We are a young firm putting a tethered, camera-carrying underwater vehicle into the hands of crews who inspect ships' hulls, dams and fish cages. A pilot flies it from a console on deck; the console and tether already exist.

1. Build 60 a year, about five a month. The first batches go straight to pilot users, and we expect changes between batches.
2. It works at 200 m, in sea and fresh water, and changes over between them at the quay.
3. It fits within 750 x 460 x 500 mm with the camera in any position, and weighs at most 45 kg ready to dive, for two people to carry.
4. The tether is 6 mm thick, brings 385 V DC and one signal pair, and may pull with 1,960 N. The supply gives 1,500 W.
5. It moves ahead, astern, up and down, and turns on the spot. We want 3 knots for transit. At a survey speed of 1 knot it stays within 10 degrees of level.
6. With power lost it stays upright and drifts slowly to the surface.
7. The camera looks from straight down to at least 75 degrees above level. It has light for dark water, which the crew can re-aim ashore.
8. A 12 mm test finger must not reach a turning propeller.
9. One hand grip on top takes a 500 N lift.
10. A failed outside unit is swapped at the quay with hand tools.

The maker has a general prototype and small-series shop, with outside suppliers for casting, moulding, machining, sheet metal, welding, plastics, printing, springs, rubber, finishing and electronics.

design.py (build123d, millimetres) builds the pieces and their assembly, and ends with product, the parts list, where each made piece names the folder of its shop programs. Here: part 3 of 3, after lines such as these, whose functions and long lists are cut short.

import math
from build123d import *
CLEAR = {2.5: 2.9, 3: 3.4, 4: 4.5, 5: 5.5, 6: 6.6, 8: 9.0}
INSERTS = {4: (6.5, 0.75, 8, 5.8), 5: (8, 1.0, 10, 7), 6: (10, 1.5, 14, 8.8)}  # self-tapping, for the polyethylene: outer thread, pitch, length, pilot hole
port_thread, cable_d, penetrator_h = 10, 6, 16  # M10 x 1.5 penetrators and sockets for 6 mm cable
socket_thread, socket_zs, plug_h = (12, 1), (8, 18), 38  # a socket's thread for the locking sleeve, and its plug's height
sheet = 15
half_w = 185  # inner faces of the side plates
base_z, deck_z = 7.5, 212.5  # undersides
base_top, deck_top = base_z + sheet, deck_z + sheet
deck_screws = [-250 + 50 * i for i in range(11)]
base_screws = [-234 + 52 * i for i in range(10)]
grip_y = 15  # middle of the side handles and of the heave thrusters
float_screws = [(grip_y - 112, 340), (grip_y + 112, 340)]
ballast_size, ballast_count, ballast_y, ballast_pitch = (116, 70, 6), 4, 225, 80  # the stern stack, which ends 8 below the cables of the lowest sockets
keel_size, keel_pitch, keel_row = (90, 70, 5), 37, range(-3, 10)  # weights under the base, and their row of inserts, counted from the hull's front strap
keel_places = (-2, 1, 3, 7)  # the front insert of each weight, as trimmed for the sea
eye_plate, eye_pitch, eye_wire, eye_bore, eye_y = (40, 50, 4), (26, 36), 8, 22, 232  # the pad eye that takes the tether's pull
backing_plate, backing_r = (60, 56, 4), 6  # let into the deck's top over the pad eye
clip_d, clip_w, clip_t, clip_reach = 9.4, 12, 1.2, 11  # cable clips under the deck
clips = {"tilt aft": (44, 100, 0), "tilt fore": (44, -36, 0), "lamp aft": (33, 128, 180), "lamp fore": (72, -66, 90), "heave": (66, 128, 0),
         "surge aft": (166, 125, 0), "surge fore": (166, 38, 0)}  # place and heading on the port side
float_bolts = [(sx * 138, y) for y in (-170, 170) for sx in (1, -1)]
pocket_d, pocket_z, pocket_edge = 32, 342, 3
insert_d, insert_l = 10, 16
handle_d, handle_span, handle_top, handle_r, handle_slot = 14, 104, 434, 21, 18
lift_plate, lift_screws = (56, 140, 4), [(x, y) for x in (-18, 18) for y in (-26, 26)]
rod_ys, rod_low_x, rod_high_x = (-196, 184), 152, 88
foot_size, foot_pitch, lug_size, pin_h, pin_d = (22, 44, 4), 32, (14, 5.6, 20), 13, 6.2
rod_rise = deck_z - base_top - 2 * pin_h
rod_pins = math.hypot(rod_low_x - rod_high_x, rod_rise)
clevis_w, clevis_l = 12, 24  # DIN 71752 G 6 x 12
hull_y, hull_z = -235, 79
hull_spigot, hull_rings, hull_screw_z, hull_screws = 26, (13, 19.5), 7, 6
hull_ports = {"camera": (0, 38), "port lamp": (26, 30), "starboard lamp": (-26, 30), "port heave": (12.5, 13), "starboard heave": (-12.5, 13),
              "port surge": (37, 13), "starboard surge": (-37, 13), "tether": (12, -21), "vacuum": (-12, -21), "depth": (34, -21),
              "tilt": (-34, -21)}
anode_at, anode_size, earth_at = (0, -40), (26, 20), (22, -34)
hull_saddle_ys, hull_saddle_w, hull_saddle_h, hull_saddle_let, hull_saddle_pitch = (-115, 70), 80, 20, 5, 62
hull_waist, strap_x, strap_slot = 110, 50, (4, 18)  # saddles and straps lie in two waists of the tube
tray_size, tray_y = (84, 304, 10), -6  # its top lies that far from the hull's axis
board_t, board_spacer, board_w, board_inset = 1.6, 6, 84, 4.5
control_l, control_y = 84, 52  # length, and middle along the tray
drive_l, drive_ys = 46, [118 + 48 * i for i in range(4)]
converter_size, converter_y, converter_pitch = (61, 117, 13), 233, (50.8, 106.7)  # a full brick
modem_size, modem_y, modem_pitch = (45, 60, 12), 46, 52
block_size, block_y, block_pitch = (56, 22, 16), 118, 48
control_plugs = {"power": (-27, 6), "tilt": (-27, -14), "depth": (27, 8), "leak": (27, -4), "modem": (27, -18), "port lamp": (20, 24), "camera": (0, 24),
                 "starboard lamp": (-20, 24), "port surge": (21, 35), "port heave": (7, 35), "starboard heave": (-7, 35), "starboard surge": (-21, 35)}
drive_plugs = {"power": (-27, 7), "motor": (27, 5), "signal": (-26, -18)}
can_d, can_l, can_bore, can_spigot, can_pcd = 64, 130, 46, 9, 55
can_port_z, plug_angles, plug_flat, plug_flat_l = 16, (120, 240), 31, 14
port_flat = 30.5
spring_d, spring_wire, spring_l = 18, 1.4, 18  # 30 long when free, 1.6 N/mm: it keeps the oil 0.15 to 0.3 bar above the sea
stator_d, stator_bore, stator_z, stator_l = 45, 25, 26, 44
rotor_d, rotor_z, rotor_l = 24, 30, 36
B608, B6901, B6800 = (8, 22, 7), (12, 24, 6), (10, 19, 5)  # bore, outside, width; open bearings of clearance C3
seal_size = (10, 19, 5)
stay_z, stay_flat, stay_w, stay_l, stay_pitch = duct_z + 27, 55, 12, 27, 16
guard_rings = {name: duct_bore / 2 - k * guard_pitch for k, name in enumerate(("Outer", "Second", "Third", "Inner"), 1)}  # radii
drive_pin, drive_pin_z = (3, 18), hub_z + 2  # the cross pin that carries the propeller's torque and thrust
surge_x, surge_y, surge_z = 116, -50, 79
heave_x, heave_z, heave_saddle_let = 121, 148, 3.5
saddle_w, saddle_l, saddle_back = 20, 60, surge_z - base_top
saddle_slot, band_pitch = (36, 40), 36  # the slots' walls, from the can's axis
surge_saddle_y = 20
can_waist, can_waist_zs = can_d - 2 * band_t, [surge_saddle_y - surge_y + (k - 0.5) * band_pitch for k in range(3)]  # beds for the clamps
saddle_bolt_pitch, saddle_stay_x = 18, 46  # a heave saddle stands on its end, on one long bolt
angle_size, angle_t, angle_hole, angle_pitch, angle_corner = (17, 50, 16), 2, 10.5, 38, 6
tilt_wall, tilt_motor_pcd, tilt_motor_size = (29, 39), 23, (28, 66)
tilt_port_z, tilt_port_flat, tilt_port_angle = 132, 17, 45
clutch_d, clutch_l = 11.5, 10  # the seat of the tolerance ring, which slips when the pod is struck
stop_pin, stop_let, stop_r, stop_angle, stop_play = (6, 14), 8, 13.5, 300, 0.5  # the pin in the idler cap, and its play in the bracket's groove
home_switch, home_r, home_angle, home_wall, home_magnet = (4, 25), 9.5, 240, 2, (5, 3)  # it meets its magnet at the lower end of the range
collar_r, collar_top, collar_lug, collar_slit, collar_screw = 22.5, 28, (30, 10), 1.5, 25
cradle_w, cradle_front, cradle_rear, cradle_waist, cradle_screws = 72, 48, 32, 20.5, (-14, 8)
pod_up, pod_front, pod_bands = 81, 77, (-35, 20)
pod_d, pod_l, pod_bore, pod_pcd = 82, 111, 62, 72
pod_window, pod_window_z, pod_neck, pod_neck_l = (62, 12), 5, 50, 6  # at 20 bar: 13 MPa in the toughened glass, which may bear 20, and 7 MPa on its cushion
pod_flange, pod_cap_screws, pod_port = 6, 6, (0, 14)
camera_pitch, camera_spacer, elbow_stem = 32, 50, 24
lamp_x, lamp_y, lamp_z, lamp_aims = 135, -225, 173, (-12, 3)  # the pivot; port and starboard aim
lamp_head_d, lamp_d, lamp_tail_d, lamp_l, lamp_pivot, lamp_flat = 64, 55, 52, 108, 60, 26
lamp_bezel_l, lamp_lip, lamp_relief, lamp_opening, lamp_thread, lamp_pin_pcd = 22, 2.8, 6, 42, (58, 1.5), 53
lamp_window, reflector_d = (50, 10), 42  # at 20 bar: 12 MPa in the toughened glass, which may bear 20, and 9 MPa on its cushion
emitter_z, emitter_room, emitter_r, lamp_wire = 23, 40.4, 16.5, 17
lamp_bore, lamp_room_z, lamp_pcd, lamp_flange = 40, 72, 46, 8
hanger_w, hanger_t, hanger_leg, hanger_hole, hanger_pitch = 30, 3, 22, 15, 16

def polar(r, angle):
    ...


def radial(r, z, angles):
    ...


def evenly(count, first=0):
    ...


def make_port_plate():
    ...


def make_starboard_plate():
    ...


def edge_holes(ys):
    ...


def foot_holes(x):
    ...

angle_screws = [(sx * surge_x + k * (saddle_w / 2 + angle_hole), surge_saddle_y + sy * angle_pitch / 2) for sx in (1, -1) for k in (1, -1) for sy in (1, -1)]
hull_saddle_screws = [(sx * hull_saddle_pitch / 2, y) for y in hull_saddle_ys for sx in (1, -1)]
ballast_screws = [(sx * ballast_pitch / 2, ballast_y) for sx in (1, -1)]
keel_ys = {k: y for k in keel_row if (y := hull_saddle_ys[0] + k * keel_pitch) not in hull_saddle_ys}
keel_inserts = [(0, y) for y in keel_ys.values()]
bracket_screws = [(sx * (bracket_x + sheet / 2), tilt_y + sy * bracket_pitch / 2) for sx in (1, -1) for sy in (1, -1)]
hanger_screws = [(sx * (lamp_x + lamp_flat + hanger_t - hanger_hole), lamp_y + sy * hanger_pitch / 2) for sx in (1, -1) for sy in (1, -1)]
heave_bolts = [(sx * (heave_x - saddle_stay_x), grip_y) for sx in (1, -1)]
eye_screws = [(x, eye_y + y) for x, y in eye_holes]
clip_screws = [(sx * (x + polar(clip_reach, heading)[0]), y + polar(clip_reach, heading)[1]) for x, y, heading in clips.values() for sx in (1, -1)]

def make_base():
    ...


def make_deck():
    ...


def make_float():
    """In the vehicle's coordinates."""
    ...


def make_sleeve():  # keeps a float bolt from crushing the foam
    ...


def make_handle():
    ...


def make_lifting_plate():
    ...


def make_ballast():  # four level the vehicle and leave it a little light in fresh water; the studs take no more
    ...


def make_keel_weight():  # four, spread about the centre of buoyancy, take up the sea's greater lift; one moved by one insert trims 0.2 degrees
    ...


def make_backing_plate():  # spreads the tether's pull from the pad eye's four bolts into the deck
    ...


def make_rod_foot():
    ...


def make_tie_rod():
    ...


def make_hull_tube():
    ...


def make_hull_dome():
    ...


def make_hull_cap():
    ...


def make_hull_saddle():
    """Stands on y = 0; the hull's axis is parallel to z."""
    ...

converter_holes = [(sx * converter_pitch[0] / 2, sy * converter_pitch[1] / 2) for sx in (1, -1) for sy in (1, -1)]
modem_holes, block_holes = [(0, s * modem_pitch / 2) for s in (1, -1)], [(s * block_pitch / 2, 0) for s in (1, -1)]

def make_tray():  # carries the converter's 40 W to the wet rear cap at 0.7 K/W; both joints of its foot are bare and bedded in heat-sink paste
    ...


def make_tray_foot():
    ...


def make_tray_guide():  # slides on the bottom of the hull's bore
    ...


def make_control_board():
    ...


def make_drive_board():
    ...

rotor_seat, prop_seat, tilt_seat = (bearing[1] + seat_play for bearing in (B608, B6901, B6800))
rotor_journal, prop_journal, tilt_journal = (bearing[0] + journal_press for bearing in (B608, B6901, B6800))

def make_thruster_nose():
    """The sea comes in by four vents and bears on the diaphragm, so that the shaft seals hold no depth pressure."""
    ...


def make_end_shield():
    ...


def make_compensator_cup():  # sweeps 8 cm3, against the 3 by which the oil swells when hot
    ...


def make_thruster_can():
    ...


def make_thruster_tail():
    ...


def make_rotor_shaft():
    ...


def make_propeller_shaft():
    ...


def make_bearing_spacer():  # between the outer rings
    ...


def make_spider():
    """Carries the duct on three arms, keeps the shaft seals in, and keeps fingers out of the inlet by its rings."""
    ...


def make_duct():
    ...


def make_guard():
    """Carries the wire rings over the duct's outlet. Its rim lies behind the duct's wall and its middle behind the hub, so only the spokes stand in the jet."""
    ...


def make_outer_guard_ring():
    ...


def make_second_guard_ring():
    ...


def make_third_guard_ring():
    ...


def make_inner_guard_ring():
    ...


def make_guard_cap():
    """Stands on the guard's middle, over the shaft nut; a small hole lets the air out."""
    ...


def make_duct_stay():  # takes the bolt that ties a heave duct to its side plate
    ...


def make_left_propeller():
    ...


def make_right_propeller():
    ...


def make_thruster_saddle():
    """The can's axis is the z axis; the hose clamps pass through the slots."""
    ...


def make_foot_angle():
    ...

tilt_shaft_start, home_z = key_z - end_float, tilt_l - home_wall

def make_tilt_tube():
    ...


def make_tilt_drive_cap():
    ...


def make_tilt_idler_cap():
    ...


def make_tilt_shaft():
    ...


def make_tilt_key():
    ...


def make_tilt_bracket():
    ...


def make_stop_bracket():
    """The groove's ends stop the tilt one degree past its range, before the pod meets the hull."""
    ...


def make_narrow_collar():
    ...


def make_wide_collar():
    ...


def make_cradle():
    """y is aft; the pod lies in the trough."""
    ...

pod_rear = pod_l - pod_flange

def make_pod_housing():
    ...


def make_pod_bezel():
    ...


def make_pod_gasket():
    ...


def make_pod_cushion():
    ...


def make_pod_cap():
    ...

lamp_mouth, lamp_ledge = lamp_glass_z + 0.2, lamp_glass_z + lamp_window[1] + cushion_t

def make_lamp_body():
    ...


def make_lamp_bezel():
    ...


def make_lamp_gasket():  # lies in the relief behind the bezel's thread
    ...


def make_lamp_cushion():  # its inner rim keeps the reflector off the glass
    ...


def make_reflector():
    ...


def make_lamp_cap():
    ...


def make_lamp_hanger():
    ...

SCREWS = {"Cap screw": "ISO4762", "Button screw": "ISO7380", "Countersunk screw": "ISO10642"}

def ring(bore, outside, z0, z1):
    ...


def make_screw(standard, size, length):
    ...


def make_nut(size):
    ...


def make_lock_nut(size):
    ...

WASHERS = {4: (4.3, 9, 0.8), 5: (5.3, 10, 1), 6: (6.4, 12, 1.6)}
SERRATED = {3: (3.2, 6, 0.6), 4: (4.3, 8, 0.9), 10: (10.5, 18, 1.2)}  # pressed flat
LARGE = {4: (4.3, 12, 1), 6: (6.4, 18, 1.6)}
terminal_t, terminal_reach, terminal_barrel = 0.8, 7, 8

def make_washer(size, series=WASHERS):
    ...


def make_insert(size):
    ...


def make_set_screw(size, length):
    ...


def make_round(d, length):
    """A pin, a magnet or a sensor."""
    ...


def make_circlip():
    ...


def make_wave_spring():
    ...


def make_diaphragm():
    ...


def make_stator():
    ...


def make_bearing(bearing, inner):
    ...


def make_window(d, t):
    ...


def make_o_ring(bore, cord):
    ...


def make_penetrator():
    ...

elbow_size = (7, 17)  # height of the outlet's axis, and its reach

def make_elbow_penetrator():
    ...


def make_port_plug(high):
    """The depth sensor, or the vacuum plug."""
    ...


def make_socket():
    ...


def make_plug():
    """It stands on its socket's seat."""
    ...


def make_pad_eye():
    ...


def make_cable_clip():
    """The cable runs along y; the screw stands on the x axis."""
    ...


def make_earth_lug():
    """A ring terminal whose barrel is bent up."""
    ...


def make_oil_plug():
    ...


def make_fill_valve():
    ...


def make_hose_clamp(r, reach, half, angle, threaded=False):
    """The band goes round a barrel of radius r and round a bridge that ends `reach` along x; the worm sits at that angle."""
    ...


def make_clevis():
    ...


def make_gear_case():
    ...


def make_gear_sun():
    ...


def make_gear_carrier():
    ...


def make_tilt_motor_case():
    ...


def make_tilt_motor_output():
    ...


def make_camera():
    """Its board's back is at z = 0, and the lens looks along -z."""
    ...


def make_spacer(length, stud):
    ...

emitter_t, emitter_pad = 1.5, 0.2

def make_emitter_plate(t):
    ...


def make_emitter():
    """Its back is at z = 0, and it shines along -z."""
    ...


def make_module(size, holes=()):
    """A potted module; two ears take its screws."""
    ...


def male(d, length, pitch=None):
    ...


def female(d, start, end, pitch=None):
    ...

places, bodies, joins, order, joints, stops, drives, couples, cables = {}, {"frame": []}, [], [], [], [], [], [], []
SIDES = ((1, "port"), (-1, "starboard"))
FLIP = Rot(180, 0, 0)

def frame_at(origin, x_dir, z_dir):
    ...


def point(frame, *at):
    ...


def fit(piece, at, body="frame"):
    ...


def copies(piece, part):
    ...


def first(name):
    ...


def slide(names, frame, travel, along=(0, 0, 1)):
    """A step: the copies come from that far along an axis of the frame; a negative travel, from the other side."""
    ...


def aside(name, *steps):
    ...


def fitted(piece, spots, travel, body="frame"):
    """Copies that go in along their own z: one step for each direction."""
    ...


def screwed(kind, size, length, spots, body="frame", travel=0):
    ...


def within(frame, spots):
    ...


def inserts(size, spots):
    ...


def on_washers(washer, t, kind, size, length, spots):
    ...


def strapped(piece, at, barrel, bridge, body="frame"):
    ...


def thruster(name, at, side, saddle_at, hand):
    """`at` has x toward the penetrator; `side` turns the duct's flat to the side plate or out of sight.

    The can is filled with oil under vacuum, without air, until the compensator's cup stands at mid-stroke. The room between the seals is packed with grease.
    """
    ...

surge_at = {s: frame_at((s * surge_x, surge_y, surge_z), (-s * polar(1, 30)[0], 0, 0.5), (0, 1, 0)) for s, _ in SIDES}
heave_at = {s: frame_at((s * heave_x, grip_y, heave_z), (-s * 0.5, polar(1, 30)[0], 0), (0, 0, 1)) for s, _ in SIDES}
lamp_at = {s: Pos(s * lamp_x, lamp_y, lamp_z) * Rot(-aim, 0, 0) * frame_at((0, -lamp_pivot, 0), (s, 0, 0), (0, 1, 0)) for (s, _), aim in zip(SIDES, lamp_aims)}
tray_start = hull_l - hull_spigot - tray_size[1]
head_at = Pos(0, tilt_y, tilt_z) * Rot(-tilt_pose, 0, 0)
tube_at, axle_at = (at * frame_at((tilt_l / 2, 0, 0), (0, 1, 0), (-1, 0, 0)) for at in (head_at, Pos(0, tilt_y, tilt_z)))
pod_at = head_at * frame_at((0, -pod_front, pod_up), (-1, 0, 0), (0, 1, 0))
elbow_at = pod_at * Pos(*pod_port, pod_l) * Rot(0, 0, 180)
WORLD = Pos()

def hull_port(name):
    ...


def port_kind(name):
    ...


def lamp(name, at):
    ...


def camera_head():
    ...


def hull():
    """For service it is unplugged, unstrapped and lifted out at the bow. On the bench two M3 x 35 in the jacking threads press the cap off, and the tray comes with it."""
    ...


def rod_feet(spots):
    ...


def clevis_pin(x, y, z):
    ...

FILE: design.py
def lay_out():
    under_base, under_deck = (lambda spots, z=level: [Pos(x, y, z) * FLIP for x, y in spots] for level in (base_z, deck_z))
    corners = [(s, y) for y in rod_ys for s, _ in SIDES]

    # Deck, with all that hangs under it
    plate_z, on_deck = deck_z - lift_plate[2], lambda spots: [Pos(*at, deck_top) for at in spots]
    clip_spots = [frame_at((s * x, y, deck_z), (s * polar(1, heading)[0], polar(1, heading)[1], 0), (0, 0, -1)) for x, y, heading in clips.values() for s, _ in SIDES]
    steps = [first(fit("Deck", Pos(0, 0, deck_z))), *inserts(5, within(Pos(0, 0, deck_z), edge_holes(deck_screws)) + under_deck(foot_holes(rod_high_x) + lift_screws)),
             *inserts(4, under_deck(hanger_screws)), *inserts(6, on_deck(float_bolts)), slide(fit("Lifting plate", Pos(0, 0, plate_z)), WORLD, -10),
             *screwed("Button screw", 5, 16, under_deck(lift_screws, plate_z)), slide(fit("Handle", Pos(0, 0, deck_z) * Rot(0, 0, 90)), WORLD, 20),
             *screwed("Cap screw", 8, 20, under_deck([(0, s * handle_span / 2) for s in (1, -1)], plate_z)),
             *rod_feet(under_deck([(s * rod_high_x, y) for s, y in corners])),
             slide(fit("Backing plate", Pos(0, eye_y, deck_top - backing_plate[2])), WORLD, 10), *screwed("Countersunk screw", 5, 30, on_deck(eye_screws)),
             *fitted("Pad eye", under_deck([(0, eye_y)]), 20), *fitted("Lock nut M5", under_deck(eye_screws, deck_z - eye_plate[2]), 16),
             *fitted("Cable clip", clip_spots, 10), *screwed("Button screw", 4, 12, under_deck(clip_screws, deck_z - clip_t))]
    for s, y in corners:
        at = frame_at((s * (rod_low_x + rod_high_x) / 2, y, (base_top + deck_z) / 2), (rod_rise, 0, s * (rod_low_x - rod_high_x)), (s * (rod_high_x - rod_low_x), 0, rod_rise))
        ends = (at * Pos(0, 0, -rod_pins / 2), at * FLIP * Pos(0, 0, -rod_pins / 2))
        rod = aside(f"tie rod {corners.index((s, y)) + 1}", first(fit("Tie rod", at)),
                    *[slide(fit("Nut M6", end * Pos(0, 0, clevis_l)), end, -18) for end in ends], *[slide(fit("Clevis", end), end, -14) for end in ends])
        steps += [slide(rod, at, -20), *clevis_pin(s * rod_high_x, y, deck_z - pin_h)]
    steps += [slide(camera_head(), WORLD, 130, (0, -1, 0)), *screwed("Countersunk screw", 5, 25, on_deck(bracket_screws))]
    for s, side in SIDES:
        hanger_at = frame_at((s * (lamp_x + lamp_flat + hanger_t), lamp_y, deck_z), (-s, 0, 0), (0, 0, -1))
        pivot = frame_at((s * (lamp_x + lamp_flat + hanger_t), lamp_y, lamp_z), (0, 1, 0), (s, 0, 0))
        saddle_at = frame_at((s * heave_x, grip_y, deck_top - heave_saddle_let + saddle_l / 2), (-s, 0, 0), (0, 0, 1))
        bolt, nut = under_deck([heave_bolts[s < 0]]), saddle_at * Pos(saddle_stay_x, 0, saddle_l / 2)
        steps += [slide(fit("Lamp hanger", hanger_at), WORLD, -10),
                  *screwed("Button screw", 4, 12, under_deck([at for at in hanger_screws if at[0] * s > 0], deck_z - hanger_t)),
                  slide(lamp(f"{side} lamp", lamp_at[s]), lamp_at[s], -130), *fitted("Washer M6", [pivot], 8),
                  *screwed("Cap screw", 6, 16, [pivot * Pos(0, 0, WASHERS[6][2])]),
                  slide(thruster(f"{side} heave", heave_at[s], s, saddle_at, "Right" if s > 0 else "Left"), WORLD, 120),
                  *on_washers("Large washer M6", LARGE[6][2], "Cap screw", 6, 90, bolt),
                  *fitted("Large washer M6", [nut], 18), *fitted("Lock nut M6", [nut * Pos(0, 0, LARGE[6][2])], 16)]
    deck = aside("deck", *steps)

    # Base, with hull and surge thrusters
    base, (tube, hull_unit) = fit("Base", Pos(0, 0, base_z)), hull()
    on_ballast = [Pos(*at, base_top + ballast_count * ballast_size[2]) for at in ballast_screws]
    on_base = lambda spots: [Pos(*at, base_top) for at in spots]
    steps = [first(base), *inserts(5, within(Pos(0, 0, base_z), edge_holes(base_screws)) + on_base(foot_holes(rod_low_x)) + under_base(keel_inserts)),
             *inserts(4, on_base(angle_screws)),
             *[slide(fit("Hull saddle", frame_at((0, y - sheet / 2, base_top - hull_saddle_let), (-1, 0, 0), (0, 1, 0))), WORLD, 10) for y in hull_saddle_ys],
             *screwed("Countersunk screw", 5, 20, under_base(hull_saddle_screws)), *screwed("Countersunk screw", 5, 50, under_base(ballast_screws)),
             *[slide(fit("Ballast", Pos(0, ballast_y, base_top + k * ballast_size[2])), WORLD, 55) for k in range(ballast_count)],
             *fitted("Washer M5", on_ballast, 16), *fitted("Lock nut M5", [at * Pos(0, 0, WASHERS[5][2]) for at in on_ballast], 16),
             *rod_feet([Pos(s * rod_low_x, y, base_top) for s, y in corners])]
    for s, _ in SIDES:
        for k in (1, -1):
            steps.append(slide(fit("Foot angle", frame_at((s * surge_x + k * saddle_w / 2, surge_saddle_y, base_top), (k, 0, 0), (0, 0, 1))), WORLD, 10))
    steps += screwed("Button screw", 4, 12, [Pos(*at, base_top + angle_t) for at in angle_screws])
    for s, side in SIDES:
        saddle_at = frame_at((s * surge_x, surge_saddle_y, surge_z), (0, 0, -1), (0, 1, 0))
        bolts = [frame_at((s * (surge_x + saddle_w / 2 + angle_t), surge_saddle_y + k * saddle_bolt_pitch / 2, base_top + angle_hole), (0, 1, 0), (s, 0, 0)) for k in (1, -1)]
        steps += [slide(thruster(f"{side} surge", surge_at[s], s, saddle_at, "Left" if s > 0 else "Right"), WORLD, 60), *screwed("Button screw", 4, 30, bolts),
                  *fitted("Lock nut M4", [at * Pos(0, 0, -saddle_w - 2 * angle_t) * FLIP for at in bolts], 8)]
    steps += [slide(hull_unit, WORLD, 120), *[strapped("Hull strap", frame_at((0, y, hull_z), (0, 0, -1), (0, 1, 0)), tube, base) for y in hull_saddle_ys]]

    # The rods go on their feet and the units are plugged in; then the side plates, then the float
    steps += [slide(deck, WORLD, 130), *[step for s, y in corners for step in clevis_pin(s * rod_low_x, y, base_top + pin_h)],
              {"put": [fit(f"{port_kind(name)} plug", hull_port(name)) for name in hull_ports if port_kind(name)], "path": [[0, 16, 0], [0, 0, 30], [0, 140, 0]]}]
    outward = lambda s, spots, x=half_w + sheet: [frame_at((s * x, y, z), (0, 1, 0), (s, 0, 0)) for y, z in spots]
    stay = [(grip_y, heave_z + stay_z)]
    for s, side in SIDES:
        steps += [slide(fit(f"{side.capitalize()} plate", frame_at((s * half_w, 0, 0), (0, 1, 0), (1, 0, 0))), WORLD, s * 20, (1, 0, 0)),
                  *screwed("Countersunk screw", 5, 25, outward(s, [(y, deck_z + sheet / 2) for y in deck_screws] + [(y, base_z + sheet / 2) for y in base_screws])),
                  *on_washers("Large washer M6", LARGE[6][2], "Cap screw", 6, 25, outward(s, stay))]
    foam = fit("Float", WORLD)
    bonded = [step for s, _ in SIDES for step in fitted("Float insert", outward(s, float_screws, half_w), 22)]
    joins.extend([name, foam, "glue"] for step in bonded for name in step["put"])
    steps += [slide(aside("float", first(foam), *bonded), WORLD, 220), *fitted("Sleeve", on_deck(float_bolts), 150),
              *fitted("Large washer M6", [Pos(*at, pocket_z) for at in float_bolts], 30),
              *screwed("Cap screw", 6, 130, [Pos(*at, pocket_z + LARGE[6][2]) for at in float_bolts], travel=170),
              *[step for s, _ in SIDES for step in screwed("Countersunk screw", 5, 30, outward(s, float_screws))]]

    # The keel weights go on last, at the test tank
    steps += [*fitted("Keel weight", under_base([(0, keel_ys[k] + keel_pitch / 2) for k in keel_places]), 10),
              *screwed("Countersunk screw", 5, 16, under_base([(0, keel_ys[k + j]) for k in keel_places for j in (0, 1)], base_z - keel_size[2]))]
    order.extend(steps)


# ======== Cables
# Rail 385 V DC, 3.9 A: surface console (220 V mains, fuse, stop button, contactor, insulation monitor; left out)
#   -> tether -> Tether socket in the Hull cap -> Converter. Besides the tether, all that lies outside the hull is on the isolated 48 V or 12 V.
#   The tether's earth core ends on a stud of its own in the Hull cap; serrated washers and bare threads carry the earth on to tube and dome.
#   The stop button opens this rail and so cuts every drive; the drives' watchdogs stop the propellers when commands cease.
# Rail 48 V, 45 A, of which the four motors, held together to 26 A by the controller, and the rest take 27.2: Converter -> Terminal block -> Control board (1.2 A) and four Drive boards
#   (6.5 A rated, 9.75 A peak, which the controller holds; a comparator shuts the bridge at 10.6 A; 15 A fuse).
# Rail 12 V, 3 A: Control board -> tilt bridge, Camera, Tether modem.  Rail 3.3 V: controller, compass, gyro and accelerometer, Depth sensor, Leak probes.
#   The tilt encoder and the Home switch have a 3.3 V regulator of their own. It, each lamp and the Camera have a fuse, and the tilt bridge limits itself at 0.9 A (4.5 N m).
#   Every logic line that leaves the hull passes 10 kilohms and a clamp, and the video a capacitor: 48 V on a flooded line drives 4.5 mA, and the controller runs on.
# Thruster motors: each on its own Drive board, J2, by a three-core cable; speed from the Control board, J9 to J12. No brakes, no encoders.
# Tilt motor, its encoder and the Home switch: Control board J2; at power-up the pod runs down to the switch, which zeroes the count.
# Lamps: 48 V and dimming from J6 and J8 to each Lamp driver, and on to its Emitter.
# Camera and the pod's Leak probe: J7.  Depth sensor: J3.  The hull's Leak probe: J4.  Tether modem: J5, behind a TVS array, and the tether's twisted pair.
# Each unit has a pigtail: potted in its penetrator, which goes in while the unit is open and the cable free, and plugged into the Hull cap.
#   The cable's screen joins penetrator and plug shell, both in bare threads, and so bonds every housing to the hull's Anode.
#   Inside the hull the leads pass their port with bare crimped contacts, which are then clicked into the plugs for the boards.
POLES = (("red", -1), ("black", 1))


def run(d, corners, body="frame", frame=WORLD):
    """Points along straight runs between the corners, joined by bends of a little over three diameters."""
    spots, through = [Vector(point(frame, *c)) for c in corners], []
    ways = [(b - a).normalized() for a, b in zip(spots, spots[1:])]
    marks = [(spots[0], ways[0])]
    for here, before, after in zip(spots[1:], ways, ways[1:]):
        leg = 3.3 * d * math.tan(math.radians(before.get_angle(after)) / 2)
        marks += [(here - before * leg, before), (here + after * leg, after)]
    for at, along in [*marks, (spots[-1], ways[-1])]:
        if not through or (at - Vector(through[-1][1])).length > 0.5:
            through.append([body, [round(v, 2) for v in at], [round(v, 4) for v in along]])
    return through


def cable(corners, moving=()):
    cables.append({"d": cable_d, "finish": "#f0c419 rubber", "through": run(cable_d, corners) + list(moving)})


def lead(d, colour, corners, body="frame", frame=WORLD):
    cables.append({"d": d, "finish": f"{colour} plastic", "through": run(d, corners, body, frame)})

def lay_cables():
    def aft(name, reach):
        return [point(hull_port(name), 0, 0, z) for z in (plug_h - 12, plug_h + reach)]

    def into(at, reach):
        return [point(at, 0, 0, z) for z in (penetrator_h + reach, -8)]

    def clipped(name, s, along):
        """A point on the straight run through a clip, that far from it."""
        x, y, heading = clips[name]
        return s * (x + polar(along, heading - 90)[0]), y + polar(along, heading - 90)[1], deck_z - clip_d / 2 - 0.1

    def service_loop(s):
        """Slack for the whole tilt, in a lazy S beside the hull."""
        return [clipped("tilt aft", s, -64), clipped("tilt fore", s, 27), (s * 44, -63, 150), (s * 112, -88, 150), (s * 56, -132, 150)]

    # In the water. No cable crosses a jet behind a duct, and none has the free length to reach a propeller.
    for s, side in SIDES:
        can_port = radial(port_flat, can_port_z, [0])[0]
        cable([*aft(f"{side} surge", 21), (s * 62, 222, 142), (s * 152, 206, 136), (s * 162, 176, 186), clipped("surge aft", s, -26), clipped("surge fore", s, 26),
               (s * 166, 8, 146), (s * 156, -38, 132), (s * 56, -34, 160), *into(surge_at[s] * can_port, 26)])
        cable([*aft(f"{side} heave", 66), (s * 60, 226, 176), clipped("heave", s, -34), clipped("heave", s, 22), *into(heave_at[s] * can_port, 22)])
        loop = [clipped("lamp fore", s, 78), (168, -80, 158), (168, -128, 152)] if s > 0 else [clipped("lamp fore", s, 40)]
        cable([*aft(f"{side} lamp", 21), (s * 33, 192, 160), clipped("lamp aft", s, 26), clipped("lamp fore", s, -39), *loop,
               *into(lamp_at[s] * Pos(0, 0, lamp_l + lamp_flange), 28)])
    high, reach = elbow_size
    elbow = point(head_at.inverse() * elbow_at, reach, 0, high)
    cable([*aft("camera", 35), (44, 206, 170), *service_loop(1)],
          run(cable_d, [(42, elbow[1], 50), (39, elbow[1], elbow[2]), (elbow[0] - 6, *elbow[1:])], "camera", head_at))
    tilt_port = tube_at * radial(tilt_port_flat, tilt_port_z, [90 - tilt_port_angle])[0]
    cable([*aft("tilt", 18), (-24, 210, 106), (-44, 206, 170), *service_loop(-1)], run(cable_d, into(tilt_port, 2), "camera"))

    # Inside thrusters, lamps, pod and tilt tube
    for at in (*surge_at.values(), *heave_at.values()):
        for colour, y in (("red", -1.8), ("black", 0), ("blue", 1.8)):
            lead(1.6, colour, [(port_flat - 8, y, can_port_z), (16.5, y, can_port_z), (16.5, y, stator_z - 4)], frame=at)
    for at in lamp_at.values():
        lead(1.2, "white", [(1.5, 0, lamp_l), (1.5, 0, lamp_room_z + 12)], frame=at)
        for colour, y in (("red", -0.9), ("black", 0.9)):
            lead(1.4, colour, [(0, y, lamp_l), (0, y, lamp_room_z + 12)], frame=at)
            lead(1.4, colour, [(-10, y, lamp_room_z + 8), (-lamp_wire, y, lamp_room_z + 8), (-lamp_wire, y, emitter_z + 4), (-14.8, y, emitter_z - 1)], frame=at)
    board_z = pod_rear - can_spigot - camera_spacer
    for colour, x in (("red", -1.6), ("black", 0), ("white", 1.6)):
        lead(1.4, colour, [(pod_port[0] + x, pod_port[1], z) for z in (pod_l - elbow_stem, board_z)], "camera", pod_at)
        lead(1.4, colour, [(tilt_port_flat - 8, x, tilt_port_z), (0, x, tilt_port_z), (0, x, tilt_wall[1] + tilt_motor_size[1])], "camera",
             tube_at * Rot(0, 0, 90 - tilt_port_angle))
    lead(1.5, "white", [(*polar(home_r, home_angle), z) for z in (home_z - home_switch[1], tilt_wall[1] + tilt_motor_size[1])], "camera", tube_at)
    lead(1.5, "blue", [(0, -20, pod_rear - can_spigot - 3), (0, -12, board_z)], "camera", pod_at)

    # Inside the hull; x from its axis, y along the tray, z up from the axis
    inside = Pos(0, hull_y + tray_start, hull_z)
    pad_z, cap_y, gap_x, low = tray_y + board_spacer + board_t, tray_size[1], board_w / 2 + 2, -34

    def from_port(name):
        x, z = hull_ports[name]
        return [(x, cap_y + hull_spigot, z), (x, cap_y - 8, z)]

    def plug(board_y, at):
        return at[0], board_y + at[1], pad_z

    def down_to(pad, z):
        return [(*pad[:2], z), pad]

    def up_the_edge(pad):
        x = math.copysign(gap_x, pad[0])
        return [(x, pad[1], -19), (x, pad[1], 17), *down_to(pad, 17)]

    def round_the_edge(pad):
        return [(math.copysign(32, pad[0]), pad[1], low), *up_the_edge(pad)]

    for k, (name, y) in enumerate(zip(("starboard surge", "starboard heave", "port heave", "port surge"), drive_ys)):
        motor, power = plug(y, drive_plugs["motor"]), plug(y, drive_plugs["power"])
        lead(3, "grey", [*from_port(name), *([(hull_ports[name][0] * 0.6, cap_y - 36, 26)] if k < 3 else []), *down_to(motor, 26)], frame=inside)
        for colour, side in POLES:
            x, pad = -18 + 4 * k + side, (power[0], power[1] + side, pad_z)
            start = [(-18, pad[1], -29)] if k == 0 else [(x, block_y + block_size[1] / 2, -29), (x, block_y + 30, low), (x, pad[1], low)]
            lead(1.9, colour, [*start, *round_the_edge(pad)], frame=inside)
        lead(1.5, "white", [*down_to(plug(control_y, control_plugs[name]), 14 + 2 * k)[::-1], *down_to(plug(y, drive_plugs["signal"]), 14 + 2 * k)], frame=inside)
    for name in ("port lamp", "camera", "starboard lamp"):
        lead(2.4, "black", [from_port(name)[0], *down_to(plug(control_y, control_plugs[name]), hull_ports[name][1])], frame=inside)
    pads = {name: plug(control_y, at) for name, at in control_plugs.items()}
    for colour, side in POLES:
        x, pad = -14 - side, (pads["power"][0], pads["power"][1] + side, pad_z)
        lead(1.6, colour, [(x, block_y - block_size[1] / 2, -29), (x, block_y - 30, low), (x, pad[1], low), *round_the_edge(pad)], frame=inside)
    for name in ("depth", "tilt"):
        x, z = hull_ports[name]
        lead(2, "black", [from_port(name)[0], (x, pads[name][1] + 14, z), *up_the_edge(pads[name])], frame=inside)
    lead(1.5, "blue", [(0, cap_y - 3, -38), (0, cap_y - 20, -38), (20, cap_y - 50, low - 2), (20, pads["leak"][1], low - 2), *round_the_edge(pads["leak"])], frame=inside)
    lead(2, "black", [(modem_size[0] / 2, pads["modem"][1], -26), (38, pads["modem"][1], -26), *up_the_edge(pads["modem"])], frame=inside)
    x, z = hull_ports["tether"]
    body_end = converter_pitch[1] / 2 - 8
    for colour, side in POLES:
        lead(1.8, colour, [(x + side, y, z + 1) for y in (cap_y + hull_spigot, converter_y + body_end)], frame=inside)
        lead(3.5, colour, [(6 + 2 * side, y, -24) for y in (converter_y - body_end, block_y + block_size[1] / 2)], frame=inside)
    lead(1.5, "white", [(x - 1, cap_y + hull_spigot, z - 1), (x - 1, cap_y - 3, z - 1), (x - 1, cap_y - 18, low), (x - 1, block_y - 20, low),
                        (x - 1, modem_y + modem_pitch / 2 - 8, -25)], frame=inside)
    lug = (earth_at[0] - terminal_reach, cap_y - SERRATED[4][2] - terminal_barrel, earth_at[1])
    lead(1.8, "#8db600", [(x + 1, cap_y + hull_spigot, z - 1), (x + 1, cap_y - 22, z - 1), (lug[0], cap_y - 22, lug[2]), lug], frame=inside)  # green and yellow


# ======== Materials and bought parts
WHITE, YELLOW, GREY, BLACK, STEEL = "white plastic", "#f2b705 paint", "#3a3c39 anodised aluminium", "#1d1d20 anodised aluminium", "stainless steel"
POLY, ALU, ALU_SHEET, A4, POM = "HDPE", "aluminium 6061-T6", "aluminium 5052-H32", "stainless steel 316", "acetal (POM)"
MADE = [(POLY, WHITE, ["Port plate", "Starboard plate", "Base", "Deck", "Tilt bracket", "Stop bracket", "Cradle", "Thruster saddle"]),
        (POLY, "black plastic", ["Hull saddle"]),
        ("foam", YELLOW, ["Float"]),  # rigid syntactic foam of 0.38 g/cm3 under a glass-fibre skin
        (A4, YELLOW, ["Handle", "Tie rod"]),
        (A4, STEEL, ["Sleeve", "Lifting plate", "Backing plate", "Ballast", "Keel weight", "Rotor shaft", "Propeller shaft", "Tilt shaft", "Tilt key"]),
        (A4, STEEL, ["Guard", "Guard cap", *(f"{ring} guard ring" for ring in guard_rings)]),
        (POM, "black plastic", ["Compensator cup", "Tray guide", "Pod cushion", "Lamp cushion"]),
        ("rubber NBR", "black rubber", ["Pod gasket", "Lamp gasket"]),
        (ALU, YELLOW, ["Rod foot"]),
        (ALU_SHEET, YELLOW, ["Foot angle", "Lamp hanger"]),
        (ALU, BLACK, ["Hull dome", "Thruster nose", "End shield", "Spider", "Duct", "Duct stay"]),
        (ALU, GREY, ["Hull tube", "Hull cap", "Thruster can", "Thruster tail", "Narrow collar", "Wide collar", "Pod housing", "Pod bezel", "Pod cap"]),
        (ALU, "#62665e anodised aluminium", ["Tilt tube", "Tilt drive cap", "Tilt idler cap", "Lamp body", "Lamp bezel", "Lamp cap"]),
        (ALU, "aluminium", ["Tray", "Tray foot", "Reflector", "Bearing spacer"]),
        ("PA12", "#e8920c plastic", ["Left propeller", "Right propeller"]),
        ("FR4", "green plastic", ["Control board", "Drive board"])]
MOTOR = "frameless brushless motor 45 x 44, 48 V 6.5 A, 0.22 N m at 12000 rpm, 9.75 A peak, with a keyed three-pole socket"
GEARBOX = "planetary gearbox 42 mm, 4:1, 2 N m, through-bolted, with floating hollow sun and carrier"
TILT_MOTOR = "DC gear motor 28 mm, 12 V 0.6 A, 369:1, 3 N m, 6 mm shaft with two flats, with Hall encoder and a header for a home switch"

WINDOW = "toughened borosilicate sight glass {} x {}, prestressed to 100 MPa as DIN 7080, 30 bar, ground 0.1 under at most, edges chamfered"


def bought(name, finish, grams, material=None, threads=()):
    return {"bought": name, "finish": finish, "grams": grams, **({"material": material} if material else {}), **({"threads": list(threads)} if threads else {})}


def pieces():
    motor_taps = [female(2.5, (*polar(tilt_motor_pcd / 2, a), tilt_wall[1]), (*polar(tilt_motor_pcd / 2, a), tilt_wall[1] + 6.5)) for a in evenly(3)]
    stem = [male(port_thread, 8)]
    sleeve = female(socket_thread[0], *[(0, 0, z) for z in socket_zs], socket_thread[1])
    socket = [*stem, {**sleeve, "male": True, "from": sleeve["to"], "to": sleeve["from"]}]
    listed = {name: {"folder": name.lower().replace(" ", "_"), "material": material, "finish": finish} for material, finish, names in MADE for name in names}
    listed["Lamp body"]["threads"] = [{**female(lamp_thread[0], (0, 0, lamp_mouth), (0, 0, lamp_bezel_l - 3), lamp_thread[1]), "male": True}]
    listed["Lamp bezel"]["threads"] = [female(lamp_thread[0], (0, 0, lamp_bezel_l), (0, 0, lamp_relief), lamp_thread[1])]
    listed |= {
        "Motor stator": bought(MOTOR, "copper", 290),
        "Motor rotor": bought(MOTOR, "steel", 100),
        "Gearbox case": bought(GEARBOX, "steel", 160),
        "Gearbox sun": bought(GEARBOX, "steel", 12),
        "Gearbox carrier": bought(GEARBOX, "steel", 65),
        "Tilt motor case": bought(TILT_MOTOR, "steel", 185, threads=motor_taps),
        "Tilt motor output": bought(TILT_MOTOR, "steel", 5),
        "Shaft seal": bought("rotary shaft seal 10 x 19 x 5, FKM, 30 bar", "black rubber", 2, "rubber FKM"),
        "Diaphragm": bought("rolling diaphragm 36 x 30, NBR on fabric, 10 mm stroke", "black rubber", 2, "rubber NBR"),
        "Compensator spring": bought("compression spring 1.4 x 18 x 30 free, 1.6 N/mm, ends ground, A4", STEEL, 4, A4),
        "Wave spring": bought("wave spring that preloads a 608 bearing, 20 N at 1 mm", "steel", 0.2, "spring steel"),
        "Circlip": bought("internal circlip DIN 472, 24 x 1.2", "steel", 1.6, "spring steel"),
        "Drive pin": {"bought": "ISO2338 {}x{}".format(*drive_pin), "finish": STEEL, "material": A4},
        "Stop pin": {"bought": "ISO2338 {}x{}".format(*stop_pin), "finish": STEEL, "material": A4},
        "Tolerance ring": bought("tolerance ring for a 10 mm shaft, 10 wide, A4, slips at 4.5 N m", STEEL, 0.8, A4),
        "Home switch": bought("cylindrical Hall switch 4 x 25, 3.3 V, with lead and plug", "black plastic", 2),
        "Home magnet": bought("samarium-cobalt disc magnet 5 x 3", "steel", 0.5),
        "Penetrator": bought("potted cable gland (penetrator) M10 for 6 mm screened cable, with face O-ring, 40 bar", STEEL, 16, A4, stem),
        "Elbow penetrator": bought("right-angle potted bulkhead cable gland (penetrator) M10 for 6 mm screened cable, with face O-ring, 40 bar", STEEL, 30, A4,
                                   [male(port_thread, elbow_stem)]),
        "Tether socket": bought("power inlet socket M10 for the tether, wet-mateable, 5 poles, 600 V 10 A, with face O-ring, 40 bar", STEEL, 20, A4, stem),
        "Motor socket": bought("bulkhead socket M10, wet-mateable, keyed, 3 poles and shell, 15 A, with face O-ring, 40 bar", STEEL, 20, A4, socket),
        "Signal socket": bought("bulkhead socket M10, wet-mateable, coded for its unit, 8 poles and shell, 3 A, with face O-ring, 40 bar", STEEL, 20, A4, socket),
        "Motor plug": bought("cable plug with locking sleeve, wet-mateable, keyed, 3 poles and shell, 15 A", STEEL, 18, A4, [sleeve]),
        "Signal plug": bought("cable plug with locking sleeve, wet-mateable, coded for its unit, 8 poles and shell, 3 A", STEEL, 18, A4, [sleeve]),
        "Pad eye": bought("square pad eye 8 mm, 40 x 50, A4, 10 kN", STEEL, 95, A4),  # takes the tether's cable grip
        "Cable clip": bought("rubber-lined cable clamp (P-clip) DIN 3016 W5, 6 x 12", STEEL, 4, A4),
        "Earth lug": bought("crimp ring terminal M4 for the earth wire, tinned copper", "copper", 1, "copper"),
        "Depth sensor": bought("pressure sensor 30 bar, M10, I2C, 3.3 V, with face O-ring", STEEL, 22, A4, stem),
        "Vacuum plug": bought("vacuum test port M10 with sealed cap", STEEL, 17, A4, stem),
        "Oil plug": bought("screw plug M5 with bonded seal", STEEL, 3, A4, [male(5, 7)]),
        "Fill valve": bought("oil filling valve M5 with bonded seal and brass cap", "brass", 6, "brass C360", [male(5, 7)]),
        "Thruster clamp": bought("worm-drive hose clamp DIN 3017 W5, 60-80 x 12", STEEL, 24, A4),
        "Pod clamp": bought("worm-drive hose clamp DIN 3017 W5, 80-100 x 12", STEEL, 28, A4),
        "Hull strap": bought("worm-drive hose clamp DIN 3017 W5, 120-140 x 12", STEEL, 37, A4),
        "Clevis": bought("clevis DIN 71752 G 6 x 12, A4", STEEL, 15, A4, [female(6, (0, 0, clevis_l), (0, 0, clevis_w))]),
        "Float insert": bought("bonding insert M5, 10 x 16, A4", STEEL, 8, A4, [female(5, (0, 0, 0), (0, 0, -insert_l))]),
        "Lamp window": bought(WINDOW.format(*lamp_window), "clear", 44, "glass"),
        "Pod window": bought(WINDOW.format(*pod_window), "clear", 81, "glass"),
        "Emitter": bought("COB LED 20 W, 30 V 0.7 A, 28 x 28", "#ffd21e plastic", 4),
        "Thermal pad": bought("graphite thermal pad 28 x 28 x 0.2", "dark grey plastic", 0.3),
        "Lamp driver": bought("LED driver module 48 V in, 700 mA out, PWM dimming by a 3.3 V logic input of 100 kilohms, thermal foldback", "black plastic", 16),
        "Camera": bought("colour board camera 38 x 38, 700 TV lines, 0.01 lux, 12 V 0.15 A, with lens", "black plastic", 45),
        "Leak probe": bought("water leak probe, two wires", "white plastic", 1),
        "Converter": bought("isolated DC-DC bus converter 385 V to 48 V, 45 A, 2200 W, with input filter and fuse", "black plastic", 260),  # bedded on heat-sink paste
        "Tether modem": bought("video and RS-485 tether modem, one twisted pair, 12 V 0.2 A", "blue plastic", 40),
        "Terminal block": bought("two-pole distribution terminal block, 6 ways, 63 A", "grey plastic", 40),
        "Anode": bought("zinc anode 26 x 20", "zinc", 72, "zinc"),
        "Board spacer": bought("hexagon spacer M3 x 6, male and female", "brass", 1, "brass C360", [male(3, 4.5), female(3, (0, 0, board_spacer), (0, 0, 0.8))]),
        "Camera spacer": bought("hexagon spacer M3 x 50, male and female", "brass", 10, "brass C360", [male(3, 5.5), female(3, (0, 0, camera_spacer), (0, 0, camera_spacer - 8))])}
    for size, grams in ((4, 1), (5, 2), (6, 5)):
        outside, pitch, length, _ = INSERTS[size]
        listed[f"Thread insert M{size}"] = bought(f"self-tapping threaded insert M{size}, {outside} x {length}, A4", STEEL, grams, A4,
                                                  [male(outside, length, -pitch), female(size, (0, 0, 0), (0, 0, -length))])
    for size, grams in ((3, 0.1), (4, 0.2), (10, 1.3)):
        listed[f"Serrated washer M{size}"] = bought(f"serrated lock washer DIN 6798 A {SERRATED[size][0]}, A4", STEEL, grams, A4)
    for size, grams in ((4, 0.8), (6, 2.8)):
        listed[f"Large washer M{size}"] = bought("large washer ISO 7093, {} x {} x {}, A4".format(*LARGE[size]), STEEL, grams, A4)
    for name in ("Thruster clamp", "Pod clamp", "Hull strap", "Wave spring", "Circlip"):
        listed[name]["flexible"] = True  # thin bands and clips
    # Screws go into metal with a threadlocker that also seals the sea out of the thread
    standards = {**SCREWS, "Set screw": "ISO4026", "Washer": "ISO7089", "Nut": "ISO4032", "Thin nut": "ISO4035", "Lock nut": "ISO10511"}
    for name in places:
        kind, _, size = name.rpartition(" ")
        if kind in standards:
            listed[name] = {"bought": f"{standards[kind]} {size}", "finish": STEEL, "material": A4}
        elif kind == "O-ring":
            listed[name] = {"bought": f"ORING {size}", "finish": "black rubber", "material": "rubber NBR"}
        elif kind.startswith("Bearing "):
            listed[name] = {"bought": kind.upper()}
    return listed


if __name__ == "__main__":
    lay_out()
    lay_cables()
    assembly = Compound(children=[
        *copies("Port plate", make_port_plate()),  # Port plate
        *copies("Starboard plate", make_starboard_plate()),  # Starboard plate
        *copies("Base", make_base()),  # Base
        *copies("Deck", make_deck()),  # Deck
        *copies("Float", make_float()),  # Float
        *copies("Sleeve", make_sleeve()),  # Sleeve
        *copies("Handle", make_handle()),  # Handle
        *copies("Lifting plate", make_lifting_plate()),  # Lifting plate
        *copies("Ballast", make_ballast()),  # Ballast
        *copies("Keel weight", make_keel_weight()),  # Keel weight
        *copies("Backing plate", make_backing_plate()),  # Backing plate
        *copies("Rod foot", make_rod_foot()),  # Rod foot
        *copies("Tie rod", make_tie_rod()),  # Tie rod
        *copies("Hull tube", make_hull_tube()),  # Hull tube
        *copies("Hull dome", make_hull_dome()),  # Hull dome
        *copies("Hull cap", make_hull_cap()),  # Hull cap
        *copies("Hull saddle", make_hull_saddle()),  # Hull saddle
        *copies("Tray", make_tray()),  # Tray
        *copies("Tray foot", make_tray_foot()),  # Tray foot
        *copies("Tray guide", make_tray_guide()),  # Tray guide
        *copies("Control board", make_control_board()),  # Control board
        *copies("Drive board", make_drive_board()),  # Drive board
        *copies("Thruster nose", make_thruster_nose()),  # Thruster nose
        *copies("End shield", make_end_shield()),  # End shield
        *copies("Compensator cup", make_compensator_cup()),  # Compensator cup
        *copies("Thruster can", make_thruster_can()),  # Thruster can
        *copies("Thruster tail", make_thruster_tail()),  # Thruster tail
        *copies("Rotor shaft", make_rotor_shaft()),  # Rotor shaft
        *copies("Propeller shaft", make_propeller_shaft()),  # Propeller shaft
        *copies("Bearing spacer", make_bearing_spacer()),  # Bearing spacer
        *copies("Spider", make_spider()),  # Spider
        *copies("Duct", make_duct()),  # Duct
        *copies("Guard", make_guard()),  # Guard
        *copies("Outer guard ring", make_outer_guard_ring()),  # Outer guard ring
        *copies("Second guard ring", make_second_guard_ring()),  # Second guard ring
        *copies("Third guard ring", make_third_guard_ring()),  # Third guard ring
        *copies("Inner guard ring", make_inner_guard_ring()),  # Inner guard ring
        *copies("Guard cap", make_guard_cap()),  # Guard cap
        *copies("Duct stay", make_duct_stay()),  # Duct stay
        *copies("Left propeller", make_left_propeller()),  # Left propeller
        *copies("Right propeller", make_right_propeller()),  # Right propeller
        *copies("Thruster saddle", make_thruster_saddle()),  # Thruster saddle
        *copies("Foot angle", make_foot_angle()),  # Foot angle
        *copies("Tilt tube", make_tilt_tube()),  # Tilt tube
        *copies("Tilt drive cap", make_tilt_drive_cap()),  # Tilt drive cap
        *copies("Tilt idler cap", make_tilt_idler_cap()),  # Tilt idler cap
        *copies("Tilt shaft", make_tilt_shaft()),  # Tilt shaft
        *copies("Tilt key", make_tilt_key()),  # Tilt key
        *copies("Tilt bracket", make_tilt_bracket()),  # Tilt bracket
        *copies("Stop bracket", make_stop_bracket()),  # Stop bracket
        *copies("Narrow collar", make_narrow_collar()),  # Narrow collar
        *copies("Wide collar", make_wide_collar()),  # Wide collar
        *copies("Cradle", make_cradle()),  # Cradle
        *copies("Pod housing", make_pod_housing()),  # Pod housing
        *copies("Pod bezel", make_pod_bezel()),  # Pod bezel
        *copies("Pod gasket", make_pod_gasket()),  # Pod gasket
        *copies("Pod cushion", make_pod_cushion()),  # Pod cushion
        *copies("Pod cap", make_pod_cap()),  # Pod cap
        *copies("Lamp body", make_lamp_body()),  # Lamp body
        *copies("Lamp bezel", make_lamp_bezel()),  # Lamp bezel
        *copies("Lamp gasket", make_lamp_gasket()),  # Lamp gasket
        *copies("Lamp cushion", make_lamp_cushion()),  # Lamp cushion
        *copies("Reflector", make_reflector()),  # Reflector
        *copies("Lamp cap", make_lamp_cap()),  # Lamp cap
        *copies("Lamp hanger", make_lamp_hanger()),  # Lamp hanger
        *copies("Tether socket", make_socket()),  # Tether socket
        *copies("Motor socket", make_socket()),  # Motor socket
        *copies("Signal socket", make_socket()),  # Signal socket
        *copies("Motor plug", make_plug()),  # Motor plug
        *copies("Signal plug", make_plug()),  # Signal plug
        *copies("Pad eye", make_pad_eye()),  # Pad eye
        *copies("Cable clip", make_cable_clip()),  # Cable clip
        *copies("Clevis", make_clevis()),  # Clevis
        *copies("Leak probe", make_module((12, 6, 3))),  # Leak probe
        *copies("Elbow penetrator", make_elbow_penetrator()),  # Elbow penetrator
        *copies("Camera spacer", make_spacer(camera_spacer, 5.5)),  # Camera spacer
        *copies("Camera", make_camera()),  # Camera
        *copies("Pod window", make_window(*pod_window)),  # Pod window
        *copies("Tilt motor case", make_tilt_motor_case()),  # Tilt motor case
        *copies("Tilt motor output", make_tilt_motor_output()),  # Tilt motor output
        *copies("Tolerance ring", ring(tilt_journal - 0.04, clutch_d + 0.04, 0, clutch_l)),  # Tolerance ring
        *copies("Stop pin", make_round(*stop_pin)),  # Stop pin
        *copies("Home switch", make_round(*home_switch)),  # Home switch
        *copies("Home magnet", make_round(*home_magnet)),  # Home magnet
        *copies("Shaft seal", ring(*seal_size[:2], 0, seal_size[2])),  # Shaft seal
        *copies("Penetrator", make_penetrator()),  # Penetrator
        *copies("Pod clamp", make_hose_clamp(pod_d / 2, pod_up - collar_top - 1, cradle_waist + 1.6, 152)),  # Pod clamp
        *copies("Lamp driver", make_module((20, 32, 12))),  # Lamp driver
        *copies("Thermal pad", make_emitter_plate(emitter_pad)),  # Thermal pad
        *copies("Emitter", make_emitter()),  # Emitter
        *copies("Lamp window", make_window(*lamp_window)),  # Lamp window
        *copies("Gearbox case", make_gear_case()),  # Gearbox case
        *copies("Gearbox sun", make_gear_sun()),  # Gearbox sun
        *copies("Gearbox carrier", make_gear_carrier()),  # Gearbox carrier
        *copies("Motor stator", make_stator()),  # Motor stator
        *copies("Motor rotor", ring(10, rotor_d, rotor_z, rotor_z + rotor_l)),  # Motor rotor
        *copies("Oil plug", make_oil_plug()),  # Oil plug
        *copies("Fill valve", make_fill_valve()),  # Fill valve
        *copies("Diaphragm", make_diaphragm()),  # Diaphragm
        *copies("Compensator spring", ring(spring_d - 2 * spring_wire, spring_d, 0, spring_l)),  # Compensator spring
        *copies("Wave spring", make_wave_spring()),  # Wave spring
        *copies("Circlip", make_circlip()),  # Circlip
        *copies("Drive pin", make_round(*drive_pin)),  # Drive pin
        *copies("Thruster clamp", make_hose_clamp(can_waist / 2, saddle_slot[0], saddle_w / 2, 145, threaded=True)),  # Thruster clamp
        *copies("Converter", make_module(converter_size, converter_holes)),  # Converter
        *copies("Tether modem", make_module(modem_size, modem_holes)),  # Tether modem
        *copies("Terminal block", make_module(block_size, block_holes)),  # Terminal block
        *copies("Board spacer", make_spacer(board_spacer, 4.5)),  # Board spacer
        *copies("Vacuum plug", make_port_plug(12)),  # Vacuum plug
        *copies("Depth sensor", make_port_plug(18)),  # Depth sensor
        *copies("Anode", ring(CLEAR[5], anode_size[0], 0, anode_size[1])),  # Anode
        *copies("Serrated washer M3", make_washer(3, SERRATED)),  # Serrated washer M3
        *copies("Serrated washer M4", make_washer(4, SERRATED)),  # Serrated washer M4
        *copies("Serrated washer M10", make_washer(10, SERRATED)),  # Serrated washer M10
        *copies("Earth lug", make_earth_lug()),  # Earth lug
        *copies("Hull strap", make_hose_clamp(hull_waist / 2, hull_z - base_z, strap_x, 130)),  # Hull strap
        *copies("Large washer M4", make_washer(4, LARGE)),  # Large washer M4
        *copies("Large washer M6", make_washer(6, LARGE)),  # Large washer M6
        *copies("Float insert", ring(5, insert_d, -insert_l, 0)),  # Float insert
        *copies("Thread insert M4", make_insert(4)),  # Thread insert M4
        *copies("Thread insert M5", make_insert(5)),  # Thread insert M5
        *copies("Thread insert M6", make_insert(6)),  # Thread insert M6
        *copies("Bearing 608 inner", make_bearing(B608, inner=True)),  # Bearing 608 inner
        *copies("Bearing 608 outer", make_bearing(B608, inner=False)),  # Bearing 608 outer
        *copies("Bearing 6800 inner", make_bearing(B6800, inner=True)),  # Bearing 6800 inner
        *copies("Bearing 6800 outer", make_bearing(B6800, inner=False)),  # Bearing 6800 outer
        *copies("Bearing 6901 inner", make_bearing(B6901, inner=True)),  # Bearing 6901 inner
        *copies("Bearing 6901 outer", make_bearing(B6901, inner=False)),  # Bearing 6901 outer
        *copies("O-ring 26.5x2", make_o_ring(27, 2)),  # O-ring 26.5x2
        *copies("O-ring 36x2", make_o_ring(37, 2)),  # O-ring 36x2
        *copies("O-ring 42x2", make_o_ring(43, 2)),  # O-ring 42x2
        *copies("O-ring 49x2", make_o_ring(49, 2)),  # O-ring 49x2
        *copies("O-ring 58x2", make_o_ring(59, 2)),  # O-ring 58x2
        *copies("O-ring 61x2", make_o_ring(61, 2)),  # O-ring 61x2
        *copies("O-ring 93x3", make_o_ring(95, 3)),  # O-ring 93x3
        *copies("Button screw M2.5x6", make_screw("ISO7380", 2.5, 6)),  # Button screw M2.5x6
        *copies("Button screw M2.5x8", make_screw("ISO7380", 2.5, 8)),  # Button screw M2.5x8
        *copies("Button screw M3x14", make_screw("ISO7380", 3, 14)),  # Button screw M3x14
        *copies("Button screw M3x6", make_screw("ISO7380", 3, 6)),  # Button screw M3x6
        *copies("Button screw M3x8", make_screw("ISO7380", 3, 8)),  # Button screw M3x8
        *copies("Button screw M4x10", make_screw("ISO7380", 4, 10)),  # Button screw M4x10
        *copies("Button screw M4x12", make_screw("ISO7380", 4, 12)),  # Button screw M4x12
        *copies("Button screw M4x20", make_screw("ISO7380", 4, 20)),  # Button screw M4x20
        *copies("Button screw M4x30", make_screw("ISO7380", 4, 30)),  # Button screw M4x30
        *copies("Button screw M4x8", make_screw("ISO7380", 4, 8)),  # Button screw M4x8
        *copies("Button screw M5x16", make_screw("ISO7380", 5, 16)),  # Button screw M5x16
        *copies("Button screw M5x30", make_screw("ISO7380", 5, 30)),  # Button screw M5x30
        *copies("Cap screw M2.5x12", make_screw("ISO4762", 2.5, 12)),  # Cap screw M2.5x12
        *copies("Cap screw M3x12", make_screw("ISO4762", 3, 12)),  # Cap screw M3x12
        *copies("Cap screw M3x14", make_screw("ISO4762", 3, 14)),  # Cap screw M3x14
        *copies("Cap screw M3x16", make_screw("ISO4762", 3, 16)),  # Cap screw M3x16
        *copies("Cap screw M3x35", make_screw("ISO4762", 3, 35)),  # Cap screw M3x35
        *copies("Cap screw M4x20", make_screw("ISO4762", 4, 20)),  # Cap screw M4x20
        *copies("Cap screw M4x25", make_screw("ISO4762", 4, 25)),  # Cap screw M4x25
        *copies("Cap screw M6x130", make_screw("ISO4762", 6, 130)),  # Cap screw M6x130
        *copies("Cap screw M6x16", make_screw("ISO4762", 6, 16)),  # Cap screw M6x16
        *copies("Cap screw M6x20", make_screw("ISO4762", 6, 20)),  # Cap screw M6x20
        *copies("Cap screw M6x25", make_screw("ISO4762", 6, 25)),  # Cap screw M6x25
        *copies("Cap screw M6x90", make_screw("ISO4762", 6, 90)),  # Cap screw M6x90
        *copies("Cap screw M8x20", make_screw("ISO4762", 8, 20)),  # Cap screw M8x20
        *copies("Countersunk screw M3x10", make_screw("ISO10642", 3, 10)),  # Countersunk screw M3x10
        *copies("Countersunk screw M3x12", make_screw("ISO10642", 3, 12)),  # Countersunk screw M3x12
        *copies("Countersunk screw M5x16", make_screw("ISO10642", 5, 16)),  # Countersunk screw M5x16
        *copies("Countersunk screw M5x20", make_screw("ISO10642", 5, 20)),  # Countersunk screw M5x20
        *copies("Countersunk screw M5x25", make_screw("ISO10642", 5, 25)),  # Countersunk screw M5x25
        *copies("Countersunk screw M5x30", make_screw("ISO10642", 5, 30)),  # Countersunk screw M5x30
        *copies("Countersunk screw M5x50", make_screw("ISO10642", 5, 50)),  # Countersunk screw M5x50
        *copies("Set screw M4x12", make_set_screw(4, 12)),  # Set screw M4x12
        *copies("Lock nut M4", make_lock_nut(4)),  # Lock nut M4
        *copies("Lock nut M5", make_lock_nut(5)),  # Lock nut M5
        *copies("Lock nut M6", make_lock_nut(6)),  # Lock nut M6
        *copies("Nut M6", make_nut(6)),  # Nut M6
        *copies("Thin nut M10", make_nut(10)),  # Thin nut M10
        *copies("Washer M5", make_washer(5)),  # Washer M5
        *copies("Washer M6", make_washer(6)),  # Washer M6
    ])

    product = {
        "name": "Vvlai tethered inspection ROV, 200 m, four thrusters",
        "yearly": 60,
        "pieces": pieces(),
        "bodies": bodies,
        "joins": joins,
        "joints": joints,
        "stops": stops,
        "drives": drives,
        "couples": couples,
        "cables": cables,
        "order": order,
        "show": [{"light": True, "seconds": 0.4},
                 {"move": {"port heave propeller": -1080, "starboard heave propeller": 1080, "camera tilt": -90}, "seconds": 2, "steady": True},
                 {"move": {"port surge propeller": 1080, "starboard surge propeller": -1080, "camera tilt": 70}, "seconds": 2.4, "steady": True},
                 {"move": {"port surge propeller": 1800, "starboard surge propeller": -360, "port heave propeller": -360,
                           "starboard heave propeller": 360, "camera tilt": 0}, "seconds": 1.4, "steady": True}],
        "spec": {"grams": 33000,
                 "volts": 385, "watts": 1500, "ip": 68,
                 "loads": [{"on": "Pad eye-1", "newtons": 1960, "way": [0, 1, 0]},  # what the tether holds
                           {"on": "Tether socket-1", "newtons": 150, "way": [0, 1, 0]},  # unplugging
                           {"on": "Handle-1", "newtons": 500, "way": [0, 0, 1]},
                           {"joint": "camera tilt", "newton_metres": 3},
                           *[{"in": wall, "bar": 20}  # 200 m of water, which presses from outside
                             for wall in ("Hull tube-1", "Pod housing-1", "Pod window-1", "Lamp body-1", "Lamp window-1", "Tilt tube-1")]]},
    }
